A neuroscience laboratory studies how a rhesus monkey learns to drive by brain signals alone. It needs a motorised wheelchair that carries the animal upright and held at the neck, with its head and arms free and a clear view all round. The chair takes commands by wireless network from the recording computer, and a handler can take over by radio. It runs indoors among people. A ceiling camera tracks it by colour, and it must sense obstacles ahead. The animal's seat is washed daily, away from the vehicle. The laboratory's chargers give 24 V and 8 A through three-pin XLR plugs. Releasing the emergency stop must not restart the drive (ISO 13850).

Five are built a year by a small equipment maker. It has a general workshop for metal, plastics and electronics, and the usual contract suppliers of castings, mouldings, gears, coatings and circuit boards. Bought goods, outside work and tooling should stay under €12,000 a vehicle.

| Need | Target |
|---|---|
| Animal | up to 12 kg; neck 55 to 70 mm; 280 to 360 mm from seat to neck |
| Clear room round the animal | at least 160 × 160 mm |
| Supply and drive rating | 24 V, 900 W |
| Top speed | at least 6 km/h |
| Mass without animal | at most 110 kg |
| Length × width × height, driving forward | at most 900 × 700 × 1,150 mm |
| Turning about | within a 1.5 m circle |
| Ramp | 1:12, to climb and to stand on without power |
| Door sills | 15 mm |
| Emergency stop from top speed | within 1 m |
| Loss of commands | drive off within 1.5 s |
| Trials on one charge | 4 h |

## Design

**What the ramp, the sill and the animal ask**

1. **Load cases.** I size for the limits: 110 kg plus a 12 kg animal, 122 kg. With 305 mm drive wheels, a 1:12 ramp asks 122 × 9.81 × 0.083 × 0.1525 / 2 = 7.6 N m at each wheel. Accelerating at 1.5 m/s² asks another 14 N m. I estimate the centre of mass at 111 mm ahead of the drive axle and 315 mm high.

**Turning in 1.5 m without tipping backward**

2. **Two driven rear wheels and two front casters.** A steered front axle with 45° of lock and the same 405 mm wheelbase sweeps its outer front corner round a 1.8 m circle, which is too wide. Drive wheels in the middle need casters at both ends, and a suspension to keep the drive wheels loaded over a sill. Rear drive stands on four wheels without springs. With the casters at their farthest it sweeps 2 × (513 + 152) = 1,330 mm.

3. **Anti-tip wheels.** The casters lift at 9.81 × 111 / 315 = 3.5 m/s², so the controller ramps speed at 1.5 m/s² at most. A hard stop while reversing still passes 3.5, so two 60 mm wheels stand 170 mm behind the axle. Their 18 mm of clearance leaves 3 mm over the sill. It also leaves 4 mm at the foot of a 1:12 ramp, where the nose rises first.

**Speed, and a hold on the slope**

4. **Two 450 W motors, 21:1.** At 2,900 rpm the wheels turn at 138 rpm, or 2.2 m/s (7.9 km/h). Rated torque is 24 N m a wheel and peak torque 55. Laid across the vehicle, two motors 140 mm long leave 75 mm a side between the hubs, too little for an 85 mm gearbox. So they lie along the frame, and a worm pair turns the drive: 8:1, followed by spur gears of 16 and 42 teeth.

5. **A quick worm and a separate brake.** A self-locking worm would hold the slope, but it wastes over half the power. I take three starts at 15° of lead, as a stock matched set, because cutting a special worm and wheel for ten gearboxes a year would strain the cost aim. This worm can be driven backward, so each motor gets a spring-applied brake of 1.2 N m. On the motor shaft it counts 21 times: 25.2 N m at the wheel against 7.6.

6. **Pushing by hand.** A cam slides the output gear 13 mm along its spline, out of the pinion. A yellow lever at the rear works it. A wheel freed this way has no brake, so the vehicle is pushed on the level only. Let go on a ramp it would run away, so a yellow plate of 50 × 40 mm on the rear panel beside each lever warns against throwing it on a slope, as on powered wheelchairs.

7. **Output shaft.** The wheel carries 122 × 9.81 × 0.726 / 2 = 434 N, 50 mm outside the step to 17 mm. That makes 45 MPa of static bending in 42CrMo4; fatigue at the step and keyway, with drive torque and sill shocks, is still to be worked out. The shaft runs in two 6204 bearings.

**Carrying 22 kg of batteries low, and the animal high**

8. **Frame.** Rails and cross tubes are S355, 25 × 25 × 2 mm. A folded tray hangs between the cross tubes, 70 mm above the floor, with two 12 V, 36 Ah batteries in series. Half their 864 Wh gives 108 W for four hours.

9. **Casters.** A forward stop puts about 316 N on each caster at 50 mm of trail: 15.8 N m, or 48 MPa in the 15 mm stem.

10. **One seat post.** Four corner posts would tie the shroud, deck and frame together at four places. One 33.7 mm post in a 34 mm socket is freed by one pin. A handler leaning with 300 N on the deck's front edge, 320 mm away, makes 96 N m: 32 MPa in the socket, and 11 MPa of torsion in the 50 × 25 mm bridge below it.

**A seat that washes, and a door that a monkey cannot open**

11. **Separate chair.** Four side screws hold it. Its side walls, door and floor are 10 mm polycarbonate: acrylic is as clear, but splits more easily at tapped holes. Beside the animal the side walls end 328 mm up, which leaves its arms free, and only two guides and a plunger, at most 41 mm high, stand above the neck plates, so little blocks its view. The perch clamps anywhere between 252 and 404 mm below the neck plate. The neck opening sets to 52, 60, 68 or 76 mm from front to back. The slam latch opens only with a key, and a peg in the right wall enters a slot in the door, so the walls cannot spread off the latch. Its free hands can still reach the neck plate's plunger and the perch's star knobs, and a loosened perch could leave it hanging by the neck. Both must give way to fastenings that need a key or tool.

**Stopping whatever fails**

12. **One stop loop.** The stop button, two relays, both brakes and the controller's enable output form one loop: 2 × 6.7 / 24 + 2 × 2 / 24 = 0.73 A, against 1 A at the output. When it opens, the relays close each motor through a 0.27 Ω resistor and the brakes drop. A lead to the controller's latching input keeps the drive off until the operator resets it. One second without a command opens the same loop.

13. **Wiring.** No cable crosses a moving joint. Everything on the deck parts at one ten-pole plug. The computer takes commands by wireless network and passes them on by USB; the handler's radio receiver feeds the controller directly. Its supplier must confirm that radio overrides USB. A laser scanner looks ahead from the deck's front edge, but only 461 mm up: lower obstacles need a second sensor, which isn't in the model yet. Yellow markers serve the camera; they need another colour if the stop box, which should stay yellow behind its red button, confuses the tracking.

**Making five a year**

- Frame: sawn tube, MIG welded in a jig, so most ends are square cuts.
- Gearbox housings: milled from 6061 block, which needs no pattern. Each pair of bearing seats is bored in one set-up.
- Spur gears and drive shafts: 42CrMo4, turned, hobbed where they have outer teeth, broached in the output gear's splined bore, and induction hardened.
- Shroud: ABS, vacuum formed in one piece over one mould, with 3° of draft. An injection tool this size would cost more than the year's €60,000.
- Caster hubs and rims: acetal, turned.
- Chair and deck: laser-cut aluminium plate and routed polycarbonate, joined by screws.
- Motor covers: PA12, sintered from powder.
- Bought: motors, brakes, worm sets, tyres, bearings, controller, computer, scanner, latch and hinge.

**Assembly and service**

1. Weld and paint the frame.
2. Build the gearboxes. Pick shims to centre each worm wheel, then add motor, brake and cover.
3. Bolt the gearmotors under the rails; fit wheels and casters.
4. Fit controller, batteries and electrics, with the link left out of the main fuse's holder.
5. Fit the fuse link, then lower the shroud over the seat socket.
6. Set in the post, bolt on the deck, screw in the pin and plug in the loom.
7. Build the chair on the bench, screw it on from the sides and join its two bonding leads to the deck.

The charge and logic fuses change from outside, at the rear panel. A three-pin XLR socket there takes the laboratory's 24 V, 8 A chargers, behind a 10 A fuse.

**Check against the brief**

| Target | Verdict |
|---|---|
| 12 kg animal | to be tested; 30 N on each of four perch clamps |
| Neck; seat to neck | met: 52 to 76 mm; 252 to 404 mm |
| Clear room | met: 180 × 189 mm, between perch bars and behind the latch |
| 24 V, 900 W | met: 2 × 450 W |
| Speed | met: 7.9 km/h |
| Mass | 88 kg estimated; to be weighed |
| Size | met: about 810 × 630 × 1,003 mm |
| Turning | met: 1,330 mm |
| Ramp | met for torque to climb: 24 N m rated against 7.6. Standing is missed until the supplier confirms the brake; 25.2 N m would then hold 7.6. The 4 mm at its foot is to be tested, since loaded tyres flatten |
| Sill | to be tested; 18 mm at the lowest point, less what the tyres flatten under load |
| Stop | to be tested; 2.2² / (2 × 3.2) = 0.76 m at a tyre friction of 0.7 |
| Loss of commands | missed until the supplier confirms the controller's enable output; then 1 s |
| Restart after a stop | missed until the supplier confirms the controller's latching stop input; a restart then needs a reset |
| 4 h of trials | to be tested |
| €12,000 | not costed; quotes must be summed before release; served by the stock worm set, the single forming mould and sawn tube |

Trade-offs I accept:
- Casters swung sideways reach 780 mm across.
- Reversing is slow. A full-speed stop in reverse would drop the vehicle onto its anti-tip wheels and jolt an animal held at the neck, so the controller limits reversing to 0.3 m/s. That speed can lift the centre of mass by 0.3² / (2 × 9.81) = 4.6 mm, and rolling 24 mm down a 1:12 ramp while the brakes stop it adds 2 mm; tipping onto the wheels there takes 9.6 mm. Before an animal rides, this is still to be tested by pressing the stop button as the vehicle backs down such a ramp with a 12 kg dummy in the chair.
- Above about 6° the anti-tip wheels touch at a ramp's foot.
- The deck is not a seat for a person.
- The suppliers must still confirm that the brake gives 1.2 N m within 62 × 20 mm, and that the controller has a 1 A enable output and a latching stop input, and lets radio override USB.

The model still lacks neck-plate and perch fastenings that need a key or tool, a sensor for low obstacles, and the suppliers' confirmation of these parts.

design.py (build123d, millimetres) builds the pieces and their assembly, and ends with product, the parts list, where each made piece names the folder of its shop programs. Its other words: bodies: what moves as one, the first standing still; joins: how the copies of a body hold; joints: a tree, each at 0 in the pose drawn; stops: copies that meet at the end of a range; couples: gears, screws, belts and cables; followers: pushed along until they touch; rolls: how it runs on the floor; springs: their two ends; cables: drawn only; order: each copy with the way it comes from, and how far; show: about six seconds of the product at work; along: threaded on before the wire is fixed; carries: the load of its use; yearly: how many are made in a year; spec: the ratings, loads, sizes and flows of such a product; drives: what moves each axis; tools: tool points with their payload. Part 1 of 5:

FILE: design.py
"""Brain-steered wheelchair robot: a rear-power base that carries a deck, a laser scanner and a primate chair.
The origin lies on the floor under the middle of the drive axle; the nose points to -y, and the vehicle's left is +x."""
import functools
import math
from collections import namedtuple

from build123d import *


# ---------------------------------------------------------------- ways of stating sizes
X, Y, Z = Vector(1, 0, 0), Vector(0, 1, 0), Vector(0, 0, 1)
SIDES = {"left": 1, "right": -1}
PITCH = {3: 0.5, 4: 0.7, 5: 0.8, 6: 1, 8: 1.25, 10: 1.5, 12: 1.75}  # ISO metric coarse
SINK = {3: 6.8, 5: 11.3}  # countersinks for ISO 10642 heads
# kind: "drill", "blind", "ream", "blind ream", "tap", "blind tap" (depth is that of the thread) or "sink" (d is the screw's)
Holes = namedtuple("Holes", "kind d depth along spots")
# outer and bore: (diameter, z, and 0 for a corner left sharp) with z rising; grooves: (diameter, from, to)
Turned = namedtuple("Turned", "outer bore grooves bevel", defaults=((), (), 0.5))
# the underside of a bent sheet as (x, z), its thickness and inside radius
Bent = namedtuple("Bent", "path t r")
Gear = namedtuple("Gear", "module teeth shift backlash helix pressure_angle", defaults=(0, 0.12, 0, 20))
CLEAR = {3: 3.4, 4: 4.5, 5: 5.5, 6: 6.6, 8: 9}
SEAT_22, SEAT_32 = 21.91, 31.98  # for outer rings that are pressed in: N7 in metal, tighter in acetal
SLIP_28, SLIP_32, SLIP_47 = 28.01, 32.01, 47.01  # H7, for the outer rings of bearings that are pressed on their shafts


def polar(radius, angle):
    return radius * math.cos(math.radians(angle)), radius * math.sin(math.radians(angle))


def ring(radius, count, first=0):
    return [polar(radius, first + 360 * k / count) for k in range(count)]


def pairs(x, *ys):
    return [(side * x, y) for y in ys for side in (1, -1)]


def down(kind, d, spots, top, depth=None):
    """Holes from the face z = top, through to z = 0 unless a depth is given."""
    return Holes(kind, d, depth or top, -Z, [(x, y, top) for x, y in spots])


def up(kind, d, spots, bottom, depth):
    return Holes(kind, d, depth, Z, [(x, y, bottom) for x, y in spots])


# ---------------------------------------------------------------- running gear
TYRE_R, TYRE_W, WHEEL_X = 152.5, 84, 262
AXLE_Z = TYRE_R
TREAD_DEPTH, TREAD_BLOCKS, TREAD_BLOCK, TREAD_ROWS, SHOULDER_R = 2.5, 50, (17, 12), (11, 29, 47), 38
RIM_D, BEAD_D, BEAD_W, RIM_W = 148, 132, 33, 38
BEAD_STRETCH, BEAD_SQUEEZE = 3, 2  # a tyre's bore is so much under its seat, and each rim half squeezes it so much
SPOKES, SPOKE_W, WINDOW_R, WINDOW_CORNER = 9, 4, 60, 5.5
RIM_SCREWS = ring(59.5, SPOKES)
HUB_SEAT, HUB_END, HUB_WEB = 17, -47, -14
WHEEL_HUB = Turned([(36, HUB_END), (36, -RIM_W), (RIM_D, -RIM_W), (RIM_D, -BEAD_W), (BEAD_D, -BEAD_W), (BEAD_D, 0)],
                   [(HUB_SEAT, HUB_END), (HUB_SEAT, HUB_WEB), (108, HUB_WEB), (108, -2), (128, -2), (128, 0)])
WHEEL_HUB_HOLES = [up("drill", CLEAR[4], RIM_SCREWS, -RIM_W, RIM_W - 2)]
RIM = Turned([(127.9, -2), (127.9, 0), (BEAD_D, 0), (BEAD_D, BEAD_W), (RIM_D, BEAD_W), (RIM_D, RIM_W)],
             [(104, -2), (104, 6), (28, 6), (28, 20), (42, 20), (90, 27), (126, RIM_W)])
RIM_HOLES = [up("blind tap", 4, RIM_SCREWS, -2, 11)]

CASTER_R, CASTER_W, CASTER_X, CASTER_Y, TRAIL = 101.5, 60, 238, -455, 50
CASTER_RIBS, CASTER_GROOVE = (-14, -7, 0, 7, 14), (1.6, 2)
CASTER_RIM_D, CASTER_BEAD_D, CASTER_BEAD_W, CASTER_WEB = 116, 100, 19, 14
CASTER_FLANGE, CASTER_DISH = [(CASTER_BEAD_D, 0), (CASTER_BEAD_D, CASTER_BEAD_W), (CASTER_RIM_D, CASTER_BEAD_W), (CASTER_RIM_D, 24)], [(88, CASTER_WEB), (104, 24)]
CASTER_PILOT = 44  # the hub holds both 608 bearings, and centres the rim that clamps the tyre
CASTER_HUB = Turned([(CASTER_PILOT - 0.1, -CASTER_WEB), (CASTER_PILOT - 0.1, 0), *CASTER_FLANGE],
                    [(SEAT_22, -CASTER_WEB), (SEAT_22, 7 - CASTER_WEB), (16, 7 - CASTER_WEB), (16, CASTER_WEB - 7), (SEAT_22, CASTER_WEB - 7), (SEAT_22, CASTER_WEB), *CASTER_DISH])
CASTER_RIM = Turned(CASTER_FLANGE, [(CASTER_PILOT, 0), (CASTER_PILOT, CASTER_WEB), *CASTER_DISH])
CASTER_SCREWS = ring(33, 3)
CASTER_HUB_HOLES = [down("drill", CLEAR[5], CASTER_SCREWS, CASTER_WEB)]
FORK_GAP, FORK_T, FORK_R, CROWN_Z, CROWN_EDGES = 76, 6, 14, 213, (-15, 30)
FORK_SEAM = 180  # legs butt-welded to the crown, since a U so deep does not come off the brake
CROWN = Bent([(-FORK_GAP / 2, FORK_SEAM - CROWN_Z), (-FORK_GAP / 2, 0), (FORK_GAP / 2, 0), (FORK_GAP / 2, FORK_SEAM - CROWN_Z)], FORK_T, FORK_R)
FORK_LEG = [(CROWN_EDGES[0], FORK_SEAM), (CROWN_EDGES[0], 155, 60), (49, 80, 14), (71, 99, 14), (CROWN_EDGES[1], 158, 50), (CROWN_EDGES[1], FORK_SEAM)]  # trail and height above the floor
FORK_AXLE_D, STEM_D, STEM_FLANGE = 8.3, 15, 24
INNER_SPACER = Turned([(12, 0), (12, 2 * CASTER_WEB - 14)], [(8.2, 0), (8.2, 2 * CASTER_WEB - 14)], bevel=0.3)
AXLE_SPACER = Turned([(12, 0), (12, FORK_GAP / 2 - CASTER_WEB)], [(8.2, 0), (8.2, FORK_GAP / 2 - CASTER_WEB)], bevel=0.3)
HEAD_Z, HEAD_L, HEAD_D, CUP_D, CUP_DEPTH = 224, 64, 30, 38, 9  # seats for 6002 bearings
HEAD_TUBE = Turned([(CUP_D, 0), (CUP_D, HEAD_L)], [(SEAT_32, 0), (SEAT_32, CUP_DEPTH), (24, CUP_DEPTH), (24, HEAD_L - CUP_DEPTH), (SEAT_32, HEAD_L - CUP_DEPTH), (SEAT_32, HEAD_L)],
                   [(HEAD_D, CUP_DEPTH + 3, HEAD_L - CUP_DEPTH - 3)])
STEM_SHOULDER = HEAD_Z - CROWN_Z
STEM_STEP, STEM_TOP = STEM_SHOULDER + HEAD_L - 2, STEM_SHOULDER + HEAD_L + 20
STEM = Turned([(STEM_D, 0), (STEM_D, FORK_T), (STEM_FLANGE, FORK_T), (STEM_FLANGE, FORK_T + 3), (20, FORK_T + 3), (20, STEM_SHOULDER), (STEM_D - 0.02, STEM_SHOULDER), (STEM_D - 0.02, STEM_STEP),
               (12, STEM_STEP), (12, STEM_TOP)])
STEM_THREAD = (STEM_TOP, STEM_STEP + 3)  # M12
STEM_SPACER = Turned([(19, 0), (19, HEAD_L - 2 * CUP_DEPTH)], [(STEM_D + 0.2, 0), (STEM_D + 0.2, HEAD_L - 2 * CUP_DEPTH)], bevel=0.3)
STEM_WASHER = Turned([(20, 0), (20, 3)], [(12.2, 0), (12.2, 3)], bevel=0.3)

# ---------------------------------------------------------------- gearbox: x outward from the worm's plane, y and z from the axle
BOX_X = 165
# The worm and its throated wheel are a matched stock set, right-handed: 230 MPa on the flanks at rated torque and 345 at peak, where the bronze bears 425.
WORM_MODULE, WORM_STARTS, WHEEL_TEETH, WORM_CENTRES, WORM_PRESSURE_ANGLE, WORM_BACKLASH = 2, 3, 24, 35, 20, 0.12
PINION, OUTPUT_GEAR, SPLINE = Gear(1.5, 16, 0.3), Gear(1.5, 42, -0.3), Gear(1, 22, backlash=0.1, pressure_angle=25)
SPUR_RATIO, WORM_RATIO = OUTPUT_GEAR.teeth / PINION.teeth, WHEEL_TEETH / WORM_STARTS  # 2.625 x 8 = 21
LAY_Y = -PINION.module * (PINION.teeth + OUTPUT_GEAR.teeth) / 2
WHEEL_PITCH_R, WORM_LEAD = WORM_MODULE * WHEEL_TEETH / 2, WORM_STARTS * math.pi * WORM_MODULE
WORM_PITCH_R = WORM_CENTRES - WHEEL_PITCH_R
WORM_TIP_R, WORM_ROOT_R, WORM_CLEARANCE = WORM_PITCH_R + WORM_MODULE, WORM_PITCH_R - 1.2 * WORM_MODULE, 0.2 * WORM_MODULE
WORM_L, WORM_BORE, WORM_HUB_D, WORM_HUB_L, CROSS_PIN_D = 26, 12, 20, 9, 4
BOX_IN, BOX_OUT, BOX_FRONT, BOX_REAR, BOX_BOTTOM, BOX_TOP, BOX_CORNER = -53, 32, -98, 46, -60, 44, 8
CAVITY_IN, CAVITY_OUT, CAVITY_FRONT, CAVITY_REAR, CAVITY_FLOOR, CAVITY_CORNER = -41, 20, -76, 37, -52, 10.5
BOX_PLAN = [(BOX_IN, BOX_FRONT, BOX_CORNER), (BOX_OUT, BOX_FRONT, BOX_CORNER), (BOX_OUT, BOX_REAR, BOX_CORNER), (BOX_IN, BOX_REAR, BOX_CORNER)]
CAVITY_PLAN = [(CAVITY_IN, CAVITY_FRONT, CAVITY_CORNER), (CAVITY_OUT, CAVITY_FRONT, CAVITY_CORNER), (CAVITY_OUT, CAVITY_REAR, CAVITY_CORNER), (CAVITY_IN, CAVITY_REAR, CAVITY_CORNER)]
BOX_SEATS = [(0, SLIP_47), (LAY_Y, SLIP_32)]  # y and diameter, for 6204 and 6201 bearings
INPUT_D, INPUT_DEPTH, LEAD_IN = 40, 23, 0.5
# The freewheel cam enters from the rear, level with the axle; its shaft runs back to a hand lever beside the rear panel.
CAM_X, CAM_THROW, CAM_PAST, CAM_BORE, CAM_BORE_DEPTH, CAM_D, CAM_FACE = -29.3, 7, 15, 24, 20, 14, 34
CAM_PLATE_T, CAM_PLATE_EDGES, CAM_PLATE_SCREWS = 5, (-15, 24, -30), [(0, -22), (16, -22)]  # from the cam's axis: inner, outer and lower edge
MOUNT_BOLTS = [(x, y) for x in (-45, 24) for y in (-83, 38)]
LID_SCREWS = [(-47, -52), (26, -52), (26, -8)]
COVER_SCREWS = [(20, 24), (20, -24), (-27, 23), (-27, -23), (-67, 0)]
BELL_SCREWS = ring(25, 4, 45)
HOUSING_HOLES = [down("blind tap", 8, MOUNT_BOLTS, BOX_TOP, 17), down("blind tap", 5, LID_SCREWS, BOX_TOP, 11),
                 Holes("tap", 5, 14, X, [(BOX_IN, y, z) for y, z in COVER_SCREWS]), Holes("tap", 5, 14, -X, [(BOX_OUT, y, z) for y, z in COVER_SCREWS]),
                 Holes("blind tap", 5, 13, Y, [(x, BOX_FRONT, z - WORM_CENTRES) for x, z in BELL_SCREWS]), Holes("tap", 5, 11, -Y, [(CAM_X + x, BOX_REAR, z) for x, z in CAM_PLATE_SCREWS])]
COVER_PLAN = [(-77, -16, 14), (-33, -32, 25), (30, -33, 12), (30, 33, 12), (-33, 32, 25), (-77, 16, 14)]
INNER_COVER_T, OUTER_COVER_T = 6, 12
COVER_POCKETS = [(0, 47.05, 2), (LAY_Y, 24, 1)]  # y, diameter, depth: the first centres on the bearing
INNER_COVER_POCKETS = [*COVER_POCKETS, (0, 36, 3)]
SEAL_D = 35
OUTER_COVER_POCKETS = [*COVER_POCKETS, (0, SEAL_D, 10), (0, 23, OUTER_COVER_T)]  # for a 20 x 35 x 7 seal
GASKET_T, LID_T, MOUNT_T = 0.5, 10, 5
LID_TOP = BOX_TOP + GASKET_T + LID_T
COVER_GASKET_T = 0.2  # it also gives the output shaft its end float
LID_HOLES = [down("drill", CLEAR[8], MOUNT_BOLTS, LID_T), down("drill", CLEAR[5], LID_SCREWS, LID_T)]
LEVER_Y, LEVER_W, LEVER_HUB_R, LEVER_SEAT, LEVER_FLATS = 172, 16, 11, 10, 8
LEVER = Bent([(0, 0), (55, 0), (55, 25)], 3, 3)
CAM_END, CAM_STOP_AT, CAM_STOP_L, CAM_PIN_L, CAM_PIN_IN = LEVER_Y + 7, BOX_REAR + CROSS_PIN_D / 2 + 0.2, 24, 20, 7
CAM_SHAFT = Turned([(CAM_BORE - 0.05, CAM_FACE), (CAM_BORE - 0.05, BOX_REAR - 0.2), (CAM_D, BOX_REAR - 0.2), (CAM_D, LEVER_Y), (LEVER_SEAT, LEVER_Y), (LEVER_SEAT, CAM_END)],
                   grooves=[(21.6, 41, 43), (7, LEVER_Y + 3.05, LEVER_Y + 4)], bevel=0.3)  # for a 21 x 1.5 O-ring and a DIN 6799 clip
CAM_SHAFT_HOLES = [up("blind ream", 4.97, [(CAM_THROW, 0)], CAM_FACE, CAM_PIN_IN), Holes("ream", CROSS_PIN_D - 0.03, CAM_D, -X, [(CAM_D / 2, 0, CAM_STOP_AT)])]  # press fits for ISO 2338 pins
GEAR_FACES, PINION_FACES, WHEEL_FACES, GEAR_SLIDE = (-33, -21), (-34.5, -22), (-6, 6), 13.2  # the pinion ends short, so that the gear leaves it even when cocked on its spline
COLLAR_T, SPLINE_LEAD_IN = 3, 2
HUB_COLLAR = Turned([(30, 0), (30, COLLAR_T)], [(HUB_SEAT, 0), (HUB_SEAT, COLLAR_T)], bevel=0.3)  # spreads the hub nut's load over the aluminium
SHAFT_SHOULDER = WHEEL_X + HUB_END - BOX_X - COLLAR_T
SHAFT_NUT = WHEEL_X + HUB_WEB - BOX_X
OUTPUT_SHAFT = Turned([(20.01, -55), (20.01, CAVITY_IN), (24, CAVITY_IN, 0), (24, CAVITY_OUT - SPLINE_LEAD_IN, 0), (22, CAVITY_OUT, 0), (20.01, CAVITY_OUT), (20.01, SHAFT_SHOULDER),
                       (HUB_SEAT - 0.04, SHAFT_SHOULDER), (HUB_SEAT - 0.04, SHAFT_NUT - 2), (12, SHAFT_NUT - 2), (12, SHAFT_NUT + 19)], grooves=[(9.5, SHAFT_NUT - 2, SHAFT_NUT + 2.15)])
OUTPUT_THREAD = (SHAFT_NUT + 19, SHAFT_NUT + 2.15)  # M12
KEY_W, KEY_SUNK, KEY_PROUD = 5, 3, 2.3  # DIN 6885
HUB_KEY, WHEEL_KEY = (65.5, 28), (4, 16)  # middle and length
GEAR_BLANK = Turned([(28, CAVITY_IN), (28, GEAR_FACES[0]), (65.1, GEAR_FACES[0], 0), (65.1, GEAR_FACES[1], 0)], [(22, CAVITY_IN), (22, GEAR_FACES[1])])
SPLINE_PLAY = 0.2
WHEEL_SEAT, WHEEL_END = 15, 14
# A DIN 988 shim ring lies behind each 6201 bearing; their thicknesses are picked at assembly to centre the wheel on its worm and leave the end float
SHIM, PINION_FLOAT = (22, 31.9, 1.5), 0.1  # bore, outside, thickness
SHIM_SUNK = SHIM[2] + PINION_FLOAT / 2 - COVER_GASKET_T
PINION_IN, PINION_OUT = BOX_IN + SHIM_SUNK, BOX_OUT - SHIM_SUNK
PINION_SHAFT = Turned([(12.01, PINION_IN), (12.01, PINION_IN + 10), (16, PINION_IN + 10), (16, PINION_FACES[0]), (27.9, PINION_FACES[0], 0), (27.9, PINION_FACES[1], 0), (20, PINION_FACES[1]), (20, WHEEL_FACES[0]),
                       (WHEEL_SEAT - 0.02, WHEEL_FACES[0]), (WHEEL_SEAT - 0.02, WHEEL_END - 0.5), (12.01, WHEEL_END - 0.5), (12.01, PINION_OUT)])
WHEEL_BLANK = Turned([(54, WHEEL_FACES[0], 0), (54, WHEEL_FACES[1], 0), (28, WHEEL_FACES[1]), (28, WHEEL_END)], [(WHEEL_SEAT, WHEEL_FACES[0]), (WHEEL_SEAT, WHEEL_END)])
WHEEL_SPACER = Turned([(18, WHEEL_END), (18, PINION_OUT - 10)], [(12.1, WHEEL_END), (12.1, PINION_OUT - 10)], bevel=0.3)
# along the worm, z runs from the mesh toward the motor
BELL_FACE, NEAR_BEARING, FAR_BEARING, BELL_FLOOR, MOTOR_FACE, COUPLING_AT = LAY_Y - BOX_FRONT, 36, 60, 68, 100, (72, 96)
COUPLING_PLAY = 1  # to the shoulder on the motor's shaft, which keeps the coupling off the motor's face
WORM_START, WORM_END, COUPLING_FLAT, WORM_TRACK, WORM_SEAL_AT, WORM_FLOAT = -WORM_L / 2 - WORM_HUB_L, 83.5, 3.5, 14, 48, 0.1
WORM_PIN_AT = WORM_START + WORM_HUB_L / 2
# The shaft steps down from the 6002 bearing over the seal's track to the 6001, so that no ring or lip is drawn over another's seat.
WORM_SHAFT = Turned([(WORM_BORE - 0.02, WORM_START), (WORM_BORE - 0.02, WORM_L / 2), (20, WORM_L / 2), (20, NEAR_BEARING), (15.01, NEAR_BEARING), (15.01, NEAR_BEARING + 9), (WORM_TRACK, NEAR_BEARING + 9),
                     (WORM_TRACK, FAR_BEARING), (12.01, FAR_BEARING), (12.01, COUPLING_AT[0]), (10, COUPLING_AT[0]), (10, WORM_END)], grooves=[(9, BELL_FLOOR, BELL_FLOOR + 1.15)])
WORM_SHAFT_HOLES = [Holes("ream", CROSS_PIN_D - 0.03, WORM_BORE, -X, [(WORM_BORE / 2, 0, WORM_PIN_AT)])]
MOTOR_D, MOTOR_SPIGOT, MOTOR_TUBE_L, MOTOR_L, TIE_BOLTS = 96, 70, 82, 116, ring(41.5, 4, 45)
BELL = Turned([(INPUT_D - 0.04, NEAR_BEARING), (INPUT_D - 0.04, BELL_FACE), (MOTOR_D, BELL_FACE), (MOTOR_D, MOTOR_FACE)],
              [(SLIP_32, NEAR_BEARING), (SLIP_32, NEAR_BEARING + 9 + WORM_FLOAT), (24, NEAR_BEARING + 9 + WORM_FLOAT), (24, WORM_SEAL_AT + 7), (19, WORM_SEAL_AT + 7), (19, FAR_BEARING),
               (SLIP_28, FAR_BEARING), (SLIP_28, BELL_FLOOR), (MOTOR_SPIGOT, BELL_FLOOR), (MOTOR_SPIGOT, MOTOR_FACE)],
              [(37, 46, 48.7)])  # groove for a 37 x 2 O-ring
BELL_HOLES = [up("drill", CLEAR[5], BELL_SCREWS, BELL_FACE, BELL_FLOOR - BELL_FACE), down("blind tap", 5, TIE_BOLTS, MOTOR_FACE, 16)]
MOTOR_COVER, MOTOR_COVER_SCREWS = (72, 24, 2.5, 8), ring(24, 2)  # diameter, height, wall, edge radius
TIE_BOLT_SUNK = 10
# A spring-applied parking brake sits on a pilot of the brush end, under the motor cover; its disc floats on a flat of the motor's shaft
BRAKE_D, BRAKE_H, BRAKE_BORE, BRAKE_PLATE_T, BRAKE_PILOT_L = 62, 20, 20, 3, 2.5
BRAKE_DISC_D, BRAKE_DISC_T, BRAKE_HUB_D, BRAKE_GAP, BRAKE_STUB, BRAKE_FLAT = 44, 4, 18, 0.1, 12, 5  # the gap is on each side of the released disc
BRAKE_DISC_AT, BRAKE_ARMATURE_AT = BRAKE_PLATE_T + BRAKE_GAP, BRAKE_PLATE_T + BRAKE_DISC_T + 2 * BRAKE_GAP
BRAKE = Turned([(BRAKE_D, 0), (BRAKE_D, BRAKE_H)],
               [(BRAKE_BORE, 0), (BRAKE_BORE, BRAKE_PLATE_T), (BRAKE_DISC_D + 1, BRAKE_PLATE_T), (BRAKE_DISC_D + 1, BRAKE_ARMATURE_AT), (BRAKE_BORE, BRAKE_ARMATURE_AT), (BRAKE_BORE, BRAKE_H)])
BRAKE_SCREWS, BRAKE_SCREW_SUNK, BRAKE_THREAD = ring(26, 3, 30), 4.4, 8
BRAKE_HOLES = [down("drill", CLEAR[4], BRAKE_SCREWS, BRAKE_H), down("drill", 8, BRAKE_SCREWS, BRAKE_H, BRAKE_SCREW_SUNK), down("tap", 4, MOTOR_COVER_SCREWS, BRAKE_H, BRAKE_THREAD)]
BRAKE_SOCKET_W, BRAKE_SOCKET_R, BRAKE_SOCKET_H = 10, 38, 12
MOTOR_COVER_PLAY = 0.5  # the cover seats on the brake, clear of the brush end and of the brake's socket
BRUSH_END_HOLES = [down("drill", CLEAR[5], TIE_BOLTS, MOTOR_L), down("drill", 9.5, TIE_BOLTS, MOTOR_L, TIE_BOLT_SUNK), down("tap", 4, BRAKE_SCREWS, MOTOR_L, 10)]
SPRING_D, SPRING_WIRE, SPRING_COILS, SPRING_FREE, SPRING_FITTED = 28.4, 2, 5, 52, CAVITY_OUT - GEAR_FACES[1]

# ---------------------------------------------------------------- frame
TUBE, TUBE_WALL = 25, 2
RAIL_X, RAIL_Z, RAIL_REAR, RAIL_FRONT = 160, 253.5, 142, -305
RAIL_TOP, RAIL_UNDER, CROSS_L = RAIL_Z + TUBE / 2, RAIL_Z - TUBE / 2, 2 * RAIL_X - TUBE
ARM_ANGLE = math.degrees(math.atan2(CASTER_X - RAIL_X, RAIL_FRONT - CASTER_Y))
ARM_L = math.hypot(CASTER_X - RAIL_X, RAIL_FRONT - CASTER_Y)
ARM_CUT = ARM_L - 9
SEAT_Y, BRIDGE_W = -115, 50
TRAY_Z, TRAY = 70, (326, 204, 192, 50, 2, 2)  # length, width, end walls, side walls, thickness, radius
TRAY_FRONT, TRAY_REAR, TRAY_FLOOR = SEAT_Y - TRAY[0] / 2, SEAT_Y + TRAY[0] / 2, TRAY_Z + TRAY[4]
CROSS_YS = (TRAY_FRONT - TUBE / 2, TRAY_REAR + TUBE / 2)
RIVET_NUT_D, RIVET_NUT_L, VENT_D = 7, 12, 4  # M5 rivet nuts; vents for welding gas
SHELF_SCREW_YS, HOLD_SCREW_X = (86, 126), 12
RAIL_HOLES = [Holes("drill", RIVET_NUT_D, TUBE, -Y, [(0, TUBE / 2, RAIL_REAR - y) for y in SHELF_SCREW_YS])]  # through both walls, so that one rail serves either side
CROSS_HOLES = [Holes("drill", RIVET_NUT_D, TUBE_WALL + 1, -Y, [(0, TUBE / 2, CROSS_L / 2 + side * HOLD_SCREW_X) for side in (1, -1)])]
FUSE_AT, FUSE, FUSE_STUD_X, FUSE_SCREW_X = (-89, SEAT_Y), (44, 22, 30), 14, 30  # the main fuse stands on the bridge, next to the battery's plus pole
FUSE_SCREWS = [(FUSE_AT[0] + side * FUSE_SCREW_X, SEAT_Y) for side in (1, -1)]
BRIDGE_HOLES = [Holes("drill", VENT_D, TUBE, -Y, [(0, TUBE / 2, CROSS_L / 2)]), Holes("drill", RIVET_NUT_D, TUBE_WALL + 1, -Y, [(0, TUBE / 2, CROSS_L / 2 + x) for x, y in FUSE_SCREWS])]
ARM_HOLES = [Holes("drill", VENT_D, TUBE_WALL + 1, X, [(-TUBE / 2, 0, ARM_L / 2)])]
MOUNT_Z, POST_YS = AXLE_Z + LID_TOP, (-62, 35)
POST_L = RAIL_UNDER - MOUNT_Z - MOUNT_T
SOCKET_D, SOCKET_WALL, SOCKET_TOP, SEAT_POST_BORE, PIN_Z = 40, 3, 388, 19, 376
SOCKET_BORE = SOCKET_D - 2 * SOCKET_WALL  # bored; the post is turned 0.3 under it, and both are left free of paint
SEAT_POST_D = SOCKET_BORE - 0.3
SEAT_POST_WALL = (SEAT_POST_D - SEAT_POST_BORE) / 2
SOCKET = Turned([(SOCKET_D, 0, 0), (SOCKET_D, SOCKET_TOP - RAIL_TOP, 0)], [(SOCKET_BORE, 0), (SOCKET_BORE, SOCKET_TOP - RAIL_TOP)], bevel=1)
SOCKET_HOLES = [Holes("drill", 8.2, SOCKET_WALL + 1, Y, [(0, -SOCKET_D / 2, PIN_Z - RAIL_TOP)])]
# The pin screws into the post's far wall and draws the post tight against the socket
SEAT_POST_HOLES = [Holes("drill", 8.2, SEAT_POST_WALL + 2, Y, [(0, -SEAT_POST_D / 2, PIN_Z - RAIL_TOP)]), Holes("tap", 8, SEAT_POST_WALL + 2, -Y, [(0, SEAT_POST_D / 2, PIN_Z - RAIL_TOP)])]
PIN_L, PIN_HEAD_L, PIN_HEX, PIN_HEX_L = 36, 20, 12, 8
POST_PIN = Turned([(14, -PIN_HEAD_L), (14, 0), (8, 0), (8, PIN_L)])
PIN_THREAD = (PIN_L, PIN_L - 14)  # M8
TIP_WHEEL_AT, TIP_ANGLE, TIP_ARM_L, TIP_W = (170, 48), 21, 18, 20  # y and z of the wheel, the arm's slant, its length past the bolt
TIP_REACH = (RAIL_UNDER - TIP_WHEEL_AT[1]) / math.cos(math.radians(TIP_ANGLE))
TIP_ARM_HOLES = [Holes("drill", 12.2, TUBE, -Y, [(0, TUBE / 2, 0)])]
TIP_WHEEL = Turned([(60, 0), (60, TIP_W)], [(12.2, 0), (12.2, TIP_W)], bevel=2)
TIP_SLEEVE = Turned([(12, -TUBE), (12, 0), (18, 0), (18, 2), (12, 2), (12, TIP_W + 2.5)], [(8.2, -TUBE), (8.2, TIP_W + 2.5)], bevel=0.3)
FOOT_Y, FOOT_Z, FOOT_BAR_Z, FOOT_BAR_END, STRUT_Z = -395, (82, 178), 141, -515, 96
CHEEK_Z, CHEEK_T, CHEEK_BOLT_Z, CHEEK_OVER = (118, 174), 4, 160, 11
FOOT_SPAN = CROSS_YS[0] - FOOT_Y
POST_BOLT_ZS = (CHEEK_BOLT_Z, 132)
FOOT_POST_HOLES = [Holes("drill", 8.5, TUBE, X, [(-TUBE / 2, 0, z - TRAY_Z) for z in POST_BOLT_ZS])]
FOOT_SOCKET_HOLES = [Holes("drill", 8.5, TUBE, X, [(-TUBE / 2, 0, CHEEK_BOLT_Z - FOOT_Z[0])])]
BATTERY, TERMINAL_AT, TERMINAL_H = (195, 130, 160), (75, 42), 12  # size U1
POCKET = 135  # with the tray's 200 inside, it takes the largest U1 case, 197 x 132; foam presses the case against the end wall
BATTERY_TOP, BATTERY_OFF, DIVIDER_HALF = TRAY_FLOOR + BATTERY[2], (TRAY[0] - BATTERY[1]) / 2 - TRAY[4], TRAY[0] / 2 - TRAY[4] - POCKET
DIVIDER, DIVIDER_L = Bent([(2 - DIVIDER_HALF, -23), (2 - DIVIDER_HALF, 0), (DIVIDER_HALF - 2, 0), (DIVIDER_HALF - 2, -23)], 2, 2), 150
DIVIDER_PAD, SIDE_PAD, FOAM_Z = (120, 15, POCKET - BATTERY[1]), (120, 15, (TRAY[1] - BATTERY[0]) / 2 - TRAY[4]), TRAY_FLOOR + 12  # 8 and 4 mm foam
PAD, PAD_AT, PAD_GAP = (30, 40), 28, 13  # 20 mm foam, squeezed by 35%, which still bears on a case 155 high
PAD_TOP = BATTERY_TOP + PAD_GAP
HOLD_DOWN, HOLD_DOWN_W = Bent([(-23, 0), (3, 0), (3, PAD_TOP - RAIL_TOP), (45, PAD_TOP - RAIL_TOP)], 3, 3), 40
TERMINAL_BOOT = Turned([(21, 0), (21, TERMINAL_H + 5)], [(15.5, 0), (15.5, TERMINAL_H + 2), (7, TERMINAL_H + 2), (7, TERMINAL_H + 5)], bevel=1)
LEAD_D, BRAKE_LEAD_D, TIE_YS = 5, 2, (-20, -155)  # the motor and brake leads, and where they are tied to the rails

# ---------------------------------------------------------------- shroud: outer sizes; the plan is taken at the lobes' lower edge
SHROUD_WALL = 2.6  # vacuum formed in one with its nose, with a trimmed lip all round
PLAN_Z, SHROUD_DRAFT, SHROUD_EDGE_R = 304, 3, 16
SHROUD_PLAN = [(0, -424, 700), (160, -412, 45), (208, -529, 26), (308, -529, 34), (308, -392, 120), (266, -305, 120), (266, 180, 130)]
NOSE_LEAN = [(170, 0), (240, 0), (310, 3), (380, 22)]  # height, and how far the nose leans back there
SHROUD_TOP, TAIL_TOP, CROWN_Y = 375, 352, -170
SKIRT_LINE = [(260, 255, 0), (100, 255, 20), (-150, 189, 20), (-241, 189, 8), (-293, 296, 70), (-420, 305, 300), (-600, 305, 0)]  # y, z of the lip's top
NOSE_R, NOSE_BOTTOM, NOSE_BLEND, LIP_R = 188, 211, 20, 3
SHROUD_TRIM = [(0, -433, 700), (157, -418, 42), (205, -533, 30), (312, -533, 38), (312, -391, 124), (275, -305, 116), (277, -209, 16), (315, -207, 6), (294, 184, 24), (130, 190, 200)]
FENDER_R, FENDER_X, FENDER_SKIRT, FENDER_EDGE_R, FENDER_YAW, FENDER_BLEND = 206, 293, 24, 11, 3, 8
WELL_PLAN = [(62, -480, 0), (62, -370, 60), (140, -290, 50), (140, -50, 30)]
WELL_Z, WELL_SLOPE, WELL_R = 361, 35, 8
HUMP, HUMP_Y, HUMP_TOP, HUMP_DRAFT, HUMP_R, HUMP_FOOT_R = (340, 140, 36), 50, 386, 12, 10, 3  # width, length, corner radius
FRONT_POSTS, REAR_POSTS = pairs(90, CROSS_YS[0]), pairs(130, CROSS_YS[1])
FRONT_POST_L, REAR_POST_L = WELL_Z - SHROUD_WALL - RAIL_TOP, HUMP_TOP - SHROUD_WALL - RAIL_TOP
SHROUD_POST_D, SHROUD_POST_THREAD = 12, 14
SHROUD_HOLES = [down("drill", 8, FRONT_POSTS, WELL_Z, 4), down("drill", 8, REAR_POSTS, HUMP_TOP, 4),
                down("drill", SOCKET_D + 4, [(0, SEAT_Y)], WELL_Z, 4)]
REFLECTOR_D, REFLECTOR_AT, REFLECTOR_RIM, REFLECTOR_CELL = 52, (-217, 252), 3, 7
MARKER, MARKER_AT = (64, 30, 1), (254, -484)

# ---------------------------------------------------------------- deck
DECK_Z, DECK_T, DECK_W, DECK_FRONT, DECK_REAR = 402, 10, 440, -435, 255
DECK_TOP = DECK_Z + DECK_T
SEAT_PLATE_T, BEARER_X = 8, 78
SEAT_POST_L = DECK_Z - SEAT_PLATE_T - RAIL_TOP
SEAT_POST = Turned([(SEAT_POST_D, 0), (SEAT_POST_D, SEAT_POST_L)], [(SEAT_POST_BORE, 0, 0), (SEAT_POST_BORE, SEAT_POST_L, 0)], bevel=1)
SEAT_BOLTS = pairs(BEARER_X, SEAT_Y - 75, SEAT_Y + 75)
SEAT_PLATE_PLAN = [(0, -48, 60), (84, -100, 12), (103, -78, 12), (50, 0, 60), (103, 78, 12), (84, 100, 12), (0, 48, 60)]
SEAT_PLATE_HOLES = [down("tap", 8, [(x, y - SEAT_Y) for x, y in SEAT_BOLTS], SEAT_PLATE_T)]
STRIP_W, STRIP_REAR, UNDER_STRIP_FRONT, OVER_STRIP_FRONT, STRIP_SCREW_YS = 30, 128, -350, -110, (105, -85, -325)
STRIP_X = (DECK_W - STRIP_W) / 2
UNDER_STRIP_HOLES = [down("tap", 5, [(0, y) for y in STRIP_SCREW_YS], DECK_T)]
OVER_STRIP_HOLES = [down("drill", CLEAR[5], [(0, y) for y in STRIP_SCREW_YS[:2]], DECK_T)]
RACK_X, RACK_Y, RACK_POST, RACK_H, RACK_BAR = 205, 226, 12, 143, (422, 30)
RACK_POST_HOLES = [down("blind tap", 5, [(0, 0)], RACK_H, 12), up("blind tap", 5, [(0, 0)], 0, 12)]
STOP_X, STOP_BOX, STOP_HEAD_D, STOP_STROKE, STOP_BOX_SCREWS = 160, (68, 68, 50), 40, 5, pairs(24, 0)  # the stop button stands on the rack, behind the chair
RACK_BAR_HOLES = [down("drill", CLEAR[5], pairs(RACK_X, 0), DECK_T), down("drill", CLEAR[4], [(STOP_X + x, y) for x, y in STOP_BOX_SCREWS], DECK_T)]
RECEIVER, RECEIVER_X = (48, 26, 14), -172
SCANNER_Y, SCANNER_D, SCANNER_FLOOR, SCANNER_H = -407, 92, 30, 32
SCANNER_FEET = pairs(42, SCANNER_Y + 33, SCANNER_Y - 19)
SCANNER_PLATE, SCANNER_PLATE_Y = (240, 108, 3), -379
SCANNER_Z = DECK_TOP + SCANNER_PLATE[2]
HOOD_W, HOOD_Y, HOOD_KNEE, HOOD_L, HOOD_ANGLE, HOOD_CORNER = 162, -356, 60, 58, 27, 5
PEAK_L, PEAK_LAP = 58, 16  # the hood's peak laps over its front edge
HOOD = Bent([(-25, 0), (0, 0), (0, HOOD_KNEE), (polar(HOOD_L, HOOD_ANGLE)[0], HOOD_KNEE + polar(HOOD_L, HOOD_ANGLE)[1])], 2, 2)
HOOD_SCREWS, PLATE_SCREWS = pairs(62, HOOD_Y + 16), pairs(95, -425)
LAMP_BOARD, LAMP_BOARD_AT, BOARD_T, STANDOFF_H = (190, 36), (-20, -400), 1.6, 8
LAMP_XS, LAMP_Y, LAMP_BOARD_SCREWS = (-98, -68, -14, 58), -408, [(x, y) for x in (-110, 70) for y in (-413, -387)]
LAMP_PLUGS = {"computer": (-90, -389), "scanner": (-65, -389)}
GROMMET_D, DECK_GROMMET, EARTH_AT = 20, (-135, -262), (-125, -236)
LOOM_D, LOOM_X, LOOM_DROP, LOOM_CLIP_YS = 7, -150, 8, (-40, 100)  # the deck's loom runs back under it
SCANNER_PLATE_HOLES = [down("drill", CLEAR[4], HOOD_SCREWS + PLATE_SCREWS, SCANNER_PLATE[2]), up("sink", 3, SCANNER_FEET, 0, SCANNER_PLATE[2]), down("drill", 4.2, LAMP_BOARD_SCREWS, SCANNER_PLATE[2])]
DECK_HOLES = [down("drill", CLEAR[8], SEAT_BOLTS, DECK_T), down("drill", CLEAR[5], pairs(STRIP_X, *STRIP_SCREW_YS) + pairs(RACK_X, RACK_Y), DECK_T),
              down("tap", 4, HOOD_SCREWS + PLATE_SCREWS + [EARTH_AT], DECK_T)]
BEARER, BEARER_FRONT, BEARER_REAR = (40, 35, 3), -232, 132  # width, height, wall
CHAIR_SCREW_YS = (-15, -205)  # the chair's cleats straddle the bearers, and four screws from the sides hold it
BEARER_HOLES = [*[Holes("drill", d, depth, -Y, [(0, BEARER[1] / 2, BEARER_REAR - y) for x, y in SEAT_BOLTS if x > 0]) for d, depth in ((CLEAR[8], BEARER[1]), (14.5, BEARER[2] + 1))],
                Holes("drill", RIVET_NUT_D, BEARER[0], X, [(-BEARER[0] / 2, 0, BEARER_REAR - y) for y in CHAIR_SCREW_YS])]

# ---------------------------------------------------------------- primate chair: y as for the vehicle, heights from its foot
PANEL_T, WALL_X = 10, 100
CHAIR_Z = DECK_TOP + BEARER[1] + PANEL_T
CHAIR_PLATE = (240, -236, 74)  # width, front, rear
BEARER_OUT, CLEAT_PLAY = BEARER_X + BEARER[0] / 2, 0.3  # room on each side for the paint, and to lift the chair off
CLEAT_X, CLEAT_YS, CLEAT_H, CLEAT_SCREW_YS = BEARER_OUT + CLEAT_PLAY, (-220, 0), 28, (-35, -185)
WALL_FRONT, WALL_REAR, WALL_H, UPRIGHT_FRONT, BACK_T = -215, -6, 328, -52, 8
CHAIR_FRONT, CHAIR_REAR, WALL_MID, WALL_OUT, LEDGE_MID = WALL_FRONT - PANEL_T, WALL_REAR + BACK_T, WALL_X + PANEL_T / 2, WALL_X + PANEL_T, WALL_X - PANEL_T / 2
LEDGE_H, SKIRT_H, SKIRT_T, STRIP_H = 56, 45, 6, 448
SKIRT_SCREWS = [(-37 - 36 * k, 12 if k % 2 else 28) for k in range(5)]
LEDGE_FOOT_YS, FLOOR_SCREW_YS = (-55, -165), (-50, -195)
UPRIGHT_SCREW_Y, UPRIGHT_SCREW_HS, ARM_SCREW_HS, BACK_SCREW_HS = -31, (78, 173, 238, 333, 398), (470, 500), (60, 205, 425)
FRONT_SCREW_HS, STOP_SCREWS = (10, 48), pairs(70, 27)
SLOT_YS, SLOT_HS, SLOT_W = (-78, -170), (82, 234), 7
PERCH_H, PERCH_BAR, PERCH_PITCH, PERCH_RODS = 133, (150, 20), 31, 5
PERCH_Y = sum(SLOT_YS) / 2
ROD_YS = [PERCH_Y + PERCH_PITCH * (k - PERCH_RODS // 2) for k in range(PERCH_RODS)]
PERCH_ROD = Turned([(8.03, -9.5), (8.03, 0), (12, 0), (12, 2 * WALL_X - 2 * PANEL_T), (8.03, 2 * WALL_X - 2 * PANEL_T), (8.03, 2 * WALL_X - 2 * PANEL_T + 9.5)])
NECK_H, NECK_SLOPE, NECK_AT, NECK_ENDS, NECK_W, NECK_SCREW_AT = 535, 21, -120, (10, -255), 240, (-25, -95)  # along the slope, from the back wall
# The front neck plate slides under two guides, and a plunger sets the opening to 52, 60, 68 or 76, or to 102 for the head to pass
NECK_D, NECK_SHUT, NECK_STEPS, NECK_EDGE_R = 76, 52, (0, 8, 16, 24, 50), 3
GUIDE, GUIDE_L, GUIDE_AT, GUIDE_PLAY, GUIDE_SCREW_OFF, GUIDE_SCREW_UNDER = (30, 4), 116, -180, 0.4, 35, 9  # leg and wall of the angle
GUIDE_X, GUIDE_TOP = WALL_OUT + GUIDE[1], BACK_T + GUIDE_PLAY + GUIDE[1]
PLUNGER_X, PLUNGER_PIN, PLUNGER_STROKE = 97, 5, 8
SLOPE_UP, SLOPE_OUT = Vector(0, *polar(1, NECK_SLOPE)), Vector(0, *polar(1, NECK_SLOPE + 90))
DOOR_OPEN = 247
DOOR_HS, DOOR_EDGE, HINGE_HS, HINGE_T, HINGE_SCREW_HS, LOCK_H = (69, WALL_H), -113, (90, 320), 1.5, (105, 155, 205, 255, 305), 305
HINGE_AT, HINGE_SCREW_OFF = (WALL_OUT + 3, CHAIR_FRONT - 3), (14, 28)  # the screws' distance from the pin on door and wall
# The door's latch catches by itself in a blind pocket of the right wall, and opens only with a key
LATCH_X, LATCH, LATCH_BARREL, LATCH_SCREWS, LATCH_THROW = -76, (40, 26, 20), 14, pairs(14, 0), 9
BOLT, BOLT_BACK, BOLT_IN = (9, 10), 8.5, 7  # thickness and height, its distance from the door, and how far it enters the wall
STRIKE, STRIKE_DEPTH = (WALL_FRONT + BOLT_BACK - 0.3, WALL_FRONT + BOLT_BACK + BOLT[0] + 3, LOCK_H - 9, LOCK_H + 9, 3.5), BOLT_IN + 1
# A screw's head on the right wall's front edge enters a slot in the door, so that the shut door keeps the walls from spreading off the latch
PEG_H, PEG_SLOT = LOCK_H - 30, (14, 9.5)
FLOOR_SLOTS = (7, 26, 140, 10)  # count, pitch, length, width
# The waste pan draws out to the rear, under the back wall
PAN_X, PAN_FRONT, PAN_H, PAN_WALL, PAN_SCREWS = 84, WALL_FRONT + PANEL_T + 1, 40, 4, pairs(LEDGE_MID, 20)
PULL_X, PULL_OUT = 44, 34
PAN_PLAN = [(PAN_X, PAN_FRONT, 8), (PAN_X, WALL_REAR, 6), (WALL_OUT - 4, WALL_REAR, 2), (WALL_OUT - 4, WALL_REAR + PANEL_T, 2), (PULL_X, WALL_REAR + PANEL_T, 6), (PULL_X, PULL_OUT, 12)]
PULL_SLOT = (6 - PULL_X, PULL_X - 6, PULL_OUT - 26, PULL_OUT - 6, 6)
PAN_HOLLOW = (PAN_WALL - PAN_X, PAN_X - PAN_WALL, PAN_FRONT + PAN_WALL, WALL_REAR - PAN_WALL, 12)
PAN_Y = (PAN_FRONT + WALL_REAR) / 2
PAN_HOLES = [Holes("drill", CLEAR[5], PANEL_T, -Y, [(x, WALL_REAR + PANEL_T, h) for x, h in PAN_SCREWS])]


def slope_h(y):
    return NECK_H + (y - WALL_REAR) * math.tan(math.radians(NECK_SLOPE))


def on_slope(along, under=0):
    """A place in a neck arm, from its top edge."""
    spot = SLOPE_UP * along - SLOPE_OUT * under
    return WALL_REAR + spot.Y, NECK_H + spot.Z


def edge(kind, d, depth, along, spots):
    """Holes into the edge of a panel, half way through its thickness."""
    return Holes(kind, d, depth, along, [(x, y, PANEL_T / 2) for x, y in spots])


WALL_PLAN = [(WALL_FRONT, 0), (WALL_REAR, 0), (WALL_REAR, STRIP_H), (UPRIGHT_FRONT, STRIP_H, 3), (UPRIGHT_FRONT, WALL_H, 8), (WALL_FRONT, WALL_H, 3)]
WALL_HOLES = [down("drill", CLEAR[5], SKIRT_SCREWS, PANEL_T), down("tap", 5, [(UPRIGHT_SCREW_Y, h) for h in UPRIGHT_SCREW_HS], PANEL_T),
              edge("blind tap", 5, 14, -X, [(WALL_REAR, h) for h in BACK_SCREW_HS]), edge("blind tap", 5, 12, X, [(WALL_FRONT, h) for h in FRONT_SCREW_HS])]
LEFT_WALL_HOLES = [*WALL_HOLES, down("tap", 4, [(HINGE_AT[1] + HINGE_SCREW_OFF[1], h) for h in HINGE_SCREW_HS], PANEL_T)]
RIGHT_WALL_HOLES = [*WALL_HOLES, edge("blind tap", 5, 14, X, [(WALL_FRONT, PEG_H)])]

LEDGE_HOLES = [down("tap", 5, SKIRT_SCREWS, PANEL_T), edge("blind tap", 5, 12, Y, [(y, 0) for y in LEDGE_FOOT_YS]), edge("blind tap", 5, 12, -Y, [(y, LEDGE_H) for y in FLOOR_SCREW_YS]),
               edge("blind tap", 5, 12, -X, [(WALL_REAR, PAN_SCREWS[0][1])])]
PAN_STOP_HOLES = [down("tap", 5, STOP_SCREWS, PANEL_T)]
SKIRT_HOLES = [down("drill", CLEAR[5], SKIRT_SCREWS, SKIRT_T)]
UPRIGHT_PLAN = [(UPRIGHT_FRONT, LEDGE_H + PANEL_T, 2), (CHAIR_REAR, LEDGE_H + PANEL_T, 2), (CHAIR_REAR, slope_h(CHAIR_REAR), 2), (UPRIGHT_FRONT, slope_h(UPRIGHT_FRONT), 2)]
UPRIGHT_HOLES = [down("drill", CLEAR[5], [(UPRIGHT_SCREW_Y, h) for h in UPRIGHT_SCREW_HS + ARM_SCREW_HS], PANEL_T)]
NECK_ARM_PLAN = [(WALL_REAR, 455, 2), (WALL_REAR, NECK_H, 2), (-232, slope_h(-232), 2), (-228, 437, 4), (UPRIGHT_FRONT, 455, 40)]
NECK_ARM_HOLES = [down("tap", 5, [(UPRIGHT_SCREW_Y, h) for h in ARM_SCREW_HS] + [on_slope(GUIDE_AT + way * GUIDE_SCREW_OFF, GUIDE_SCREW_UNDER) for way in (1, -1)], PANEL_T),
                  edge("blind tap", 5, 14, Vector(*polar(1, NECK_SLOPE - 90)), [on_slope(along) for along in NECK_SCREW_AT])]
GUIDE_SCREWS = [(0, GUIDE_TOP + GUIDE_SCREW_UNDER, way * GUIDE_SCREW_OFF) for way in (1, -1)]
GUIDE_HOLES = [Holes("drill", CLEAR[5], GUIDE[1], X, GUIDE_SCREWS), Holes("tap", 10, GUIDE[1], Y, [(GUIDE_X - PLUNGER_X, 0, 0)])]
BACK_HOLES = [down("drill", CLEAR[5], pairs(WALL_MID, *BACK_SCREW_HS), BACK_T)]
FRONT_PLATE_HOLES = [down("drill", CLEAR[5], pairs(WALL_MID, *FRONT_SCREW_HS) + STOP_SCREWS, PANEL_T)]
DOOR_HOLES = [down("tap", 4, [(HINGE_AT[0] - HINGE_SCREW_OFF[0], h) for h in HINGE_SCREW_HS], PANEL_T), down("drill", CLEAR[4], [(LATCH_X + x, LOCK_H + h) for x, h in LATCH_SCREWS], PANEL_T)]
FLOOR_HOLES = [down("drill", CLEAR[5], pairs(LEDGE_MID, *FLOOR_SCREW_YS), PANEL_T)]
PERCH_BAR_HOLES = [down("tap", 6, [(y - PERCH_Y, 0) for y in SLOT_YS], PANEL_T), down("ream", 8, [(y - PERCH_Y, 0) for y in ROD_YS], PANEL_T)]
REAR_NECK_HOLES = [down("drill", CLEAR[5], pairs(WALL_MID, *NECK_SCREW_AT), BACK_T)]
FRONT_NECK_HOLES = [down("drill", PLUNGER_PIN + 0.2, [(-PLUNGER_X, GUIDE_AT + step) for step in NECK_STEPS], BACK_T)]
CLEAT_SCREWS, CHAIR_SCREWS = pairs(CLEAT_X + PANEL_T / 2, *CLEAT_SCREW_YS), [(y, -PANEL_T - BEARER[1] / 2) for y in CHAIR_SCREW_YS]
CHAIR_PLATE_HOLES = [down("tap", 5, CLEAT_SCREWS, PANEL_T), up("sink", 5, pairs(LEDGE_MID, *LEDGE_FOOT_YS), 0, PANEL_T)]
CLEAT_HOLES = [down("drill", CLEAR[5], CHAIR_SCREWS, PANEL_T), edge("drill", CLEAR[5], CLEAT_H, -Y, [(y, -PANEL_T) for y in CLEAT_SCREW_YS])]

# ---------------------------------------------------------------- electrics
CONTROLLER, CONTROLLER_Z, CONTROLLER_BODY_H = (224, 40, 140), 166, 104
CONTROLLER_STUDS = pairs(85, CONTROLLER_Z - 61, CONTROLLER_Z + 61)
TRAY_HOLES = [Holes("drill", 5, TRAY[4], -Y, [(x, TRAY[0] / 2, z - TRAY_Z) for x, z in CONTROLLER_STUDS])]
POWER_STUDS, MOTOR_TAB_YS, MOTOR_TAB_Z, SIGNAL_PLUGS = {"plus": (-82, 131), "minus": (-45, 131)}, (58, 70), 206, {"remote": (-15, 196), "usb": (15, 196), "io": (42, 196)}
SHELF = Bent([(74, 0), (150, 0), (150, -166)], 2, 2)
SHELF_W, PANEL_W, SHELF_TOP, PANEL_Y = 345, 250, RAIL_TOP + 2, 150
# On the rear panel, as (x, z); each of these units has a flange against its inner face.
FLANGE_T = 4
BRANCH_AT, BRANCH_TABS, BRANCH_H, BRANCH_CUT = (0, 160), (14, 5.5), 24, (22, 17)
DIODE_AT, DIODE_SCREW_X, DIODE_LUG_X, DIODE_H = (-62, 245), 21, 9, 22
RELAY_AT, RELAY, RELAY_SCREW_DROP, RELAY_BLADE = (110, 222), (28, 28, 26), 24, 12
RELAY_POLES = {"rest": (7, -8), "common": (7, 0), "made": (7, 8), "coil plus": (-7, 6), "coil minus": (-7, -6)}
CONTACT_BLADE, COIL_BLADE = (9.5, 1.2), (6.3, 0.8)  # ISO 8092 tabs
RESISTOR_AT, RESISTOR, RESISTOR_SCREW_X, RESISTOR_LUG_X, RESISTOR_H = (78, 116), (40, 22, 16), 32, 14, 26  # a braking resistor under each relay
PANEL_SCREWS = [*[(x + side * off, z) for (x, z), off in ((BRANCH_AT, FUSE_SCREW_X), (DIODE_AT, DIODE_SCREW_X)) for side in (1, -1)], *pairs(RELAY_AT[0], RELAY_AT[1] - RELAY_SCREW_DROP),
                *[(x + side * RESISTOR_SCREW_X, z) for x, z in pairs(*RESISTOR_AT) for side in (1, -1)]]
ROCKER_AT, ROCKER_CUT, ROCKER_TAB_X, ROCKER_DEPTH = (70, 235), (19.2, 12.9), 3.5, 17.1
WINDOW_AT, WINDOW_D = (-45, 110), 36
POWER_BOARD, POWER_BOARD_AT = (70, 54), (17, 110)
POWER_BOARD_SCREWS = [(POWER_BOARD_AT[0] + x, POWER_BOARD_AT[1] + y) for x, y in pairs(31, -23, 23)]
POWER_PLUGS = {"battery": (-12, 115), "control": (-12, 110), "ground": (-12, 105), "5 V": (46, 111.25), "0 V": (46, 108.75)}
PI, PI_AT = (85, 56), (103, 110)
PI_SCREWS = [(PI_AT[0] - 39 + x, PI_AT[1] + y) for x in (0, 58) for y in (-24.5, 24.5)]  # Raspberry Pi, holes 58 x 49
BOARD_Z, LAMP_BOARD_Z = RAIL_TOP + STANDOFF_H, DECK_TOP + STANDOFF_H
SWITCH_AT, SWITCH_NECK, SWITCH_SCREWS, SWITCH_STUD_X = (-70, 195), 22, [(18, 18), (-18, -18)], 12
BAYONET_Z, BAYONET_R, BAYONET_PIN = -6, 8.5, 3  # the key comes out only when it is turned off
CHARGE_AT, DECK_SOCKET_AT, XLR_D, XLR_SCREWS, XLR_PLUG_L = (70, 195), (15, 235), 24, [(9.5, 12), (-9.5, -12)], 48  # XLR, D series cut-out
# An acetal eye on each side of the rear panel carries the freewheel shaft next to its lever.
EYE_X, EYE_T, EYE_R, EYE_SCREW_IN, EYE_SCREW_OFF = BOX_X + CAM_X, 6, 11.5, 24, 12
EYE_HOLES = [down("drill", CLEAR[5], [(-EYE_SCREW_IN, way * EYE_SCREW_OFF) for way in (1, -1)], EYE_T), down("drill", CAM_D + 0.3, [(0, 0)], EYE_T)]
EYE_SCREWS = pairs(EYE_X - EYE_SCREW_IN, AXLE_Z - EYE_SCREW_OFF, AXLE_Z + EYE_SCREW_OFF)
WARNING, WARNING_AT = (50, 40, 1), (70, 145)  # a plate beside each freewheel lever: a freed wheel has no brake
SHELF_CUTS = [*[(spot, CLEAR[6]) for spot in pairs(RAIL_X, *SHELF_SCREW_YS)], (WINDOW_AT, WINDOW_D)]
SHELF_HOLES = [down("drill", 4.2, [(y, -x) for x, y in POWER_BOARD_SCREWS + PI_SCREWS], SHELF.t)]
PANEL_CUTS = [(SWITCH_AT, SWITCH_NECK + 1), *[((SWITCH_AT[0] + x, SWITCH_AT[1] - z), CLEAR[5]) for x, z in SWITCH_SCREWS],
              *[(spot, CLEAR[5]) for spot in PANEL_SCREWS + EYE_SCREWS], (CHARGE_AT, XLR_D), (DECK_SOCKET_AT, XLR_D),
              *[((x + off, z - rise), CLEAR[3]) for x, z in (CHARGE_AT, DECK_SOCKET_AT) for off, rise in XLR_SCREWS]]


# ---------------------------------------------------------------- sketches and features
def outline(corners, grow=0):
    """A face within corners (x, y, radius), listed anticlockwise; grow moves all sides outward, or each by its own amount."""
    count = len(corners)
    grow = grow if isinstance(grow, list) else [grow] * count
    points = [Vector(c[0], c[1]) for c in corners]
    ways = [(points[(k + 1) % count] - points[k]).normalized() for k in range(count)]
    bends = []
    for k, corner in enumerate(corners):
        before, after = ways[k - 1], ways[k]
        sine = before.cross(after).Z
        tip = points[k] + (before * grow[k] - after * grow[k - 1]) / sine
        radius = corner[2] + math.copysign(1, sine) * (grow[k - 1] + grow[k]) / 2 if len(corner) > 2 and corner[2] else 0
        half = abs(math.atan2(sine, before.dot(after))) / 2
        reach, inward = radius * math.tan(half), (after - before).normalized()
        bends.append((tip - before * reach, tip + inward * (radius / math.cos(half) - radius), tip + after * reach))
    edges = []
    for k, (start, middle, end) in enumerate(bends):
        if (end - start).length > 1e-6:
            edges.append(Edge.make_three_point_arc(start, middle, end))
        if (bends[(k + 1) % count][0] - end).length > 1e-6:
            edges.append(Edge.make_line(end, bends[(k + 1) % count][0]))
    face = Face(Wire(edges))
    return face if face.normal_at().Z > 0 else -face


def both_sides(half):
    """The corners of a symmetric outline, from those on its +x side."""
    return half + [(-c[0], *c[1:]) for c in reversed(half) if c[0]]


def oblong(x0, x1, y0, y1, radius=0):
    return outline([(x0, y0, radius), (x1, y0, radius), (x1, y1, radius), (x0, y1, radius)])


def half_section(shape):
    """The corners (r, z) of a turned piece, anticlockwise from the foot of its outside, with its square outer corners chamfered."""
    inside = shape.bore or [(0, shape.outer[0][1], 0), (0, shape.outer[-1][1], 0)]
    corners = [*shape.outer, *reversed(inside)]
    points = [Vector(c[0] / 2, c[1]) for c in corners]
    section = []
    for k, point in enumerate(points):
        before, after = point - points[k - 1], points[(k + 1) % len(points)] - point
        bevel = min(shape.bevel, 0.4 * before.length, 0.4 * after.length)
        if len(corners[k]) == 2 and before.normalized().cross(after.normalized()).Z > 0.99:
            section += [point - before.normalized() * bevel, point + after.normalized() * bevel]
        else:
            section.append(point)
    return [(p.X, p.Y) for p in section]


def turned(shape):
    with BuildPart() as blank:
        with BuildSketch(Plane.XZ):
            Polygon(*half_section(shape), align=None)
            for d, start, end in shape.grooves:
                add(oblong(d / 2, 100, start, end), mode=Mode.SUBTRACT)
        revolve(axis=Axis.Z)
    return blank.part


def bent_section(sheet):
    """The section of a bent sheet: the metal lies to the left of its path."""
    points = [Vector(*p) for p in sheet.path]
    ways = [(b - a).normalized() for a, b in zip(points, points[1:])]
    near, far = [], []
    for point, before, after in zip(points, [ways[0], *ways], [*ways, ways[-1]]):
        turn, off = before.cross(after).Z, Z.cross(before + after) * sheet.t / (1 + before.dot(after))
        radii = (0, 0) if abs(turn) < 1e-9 else (sheet.r + sheet.t, sheet.r) if turn > 0 else (sheet.r, sheet.r + sheet.t)
        near.append((point.X, point.Y, radii[0]))
        far.append((point.X + off.X, point.Y + off.Y, radii[1]))
    return outline(near + far[::-1])


def bent(sheet, width):
    with BuildPart() as strip:
        with BuildSketch(Plane.XZ):
            add(bent_section(sheet))
        extrude(amount=width / 2, both=True)
    return strip.part


def tray_sections(length, width, ends, sides, t, r):
    return [Bent([(-size / 2, wall), (-size / 2, 0), (size / 2, 0), (size / 2, wall)], t, r) for size, wall in ((width, sides), (length, ends))]
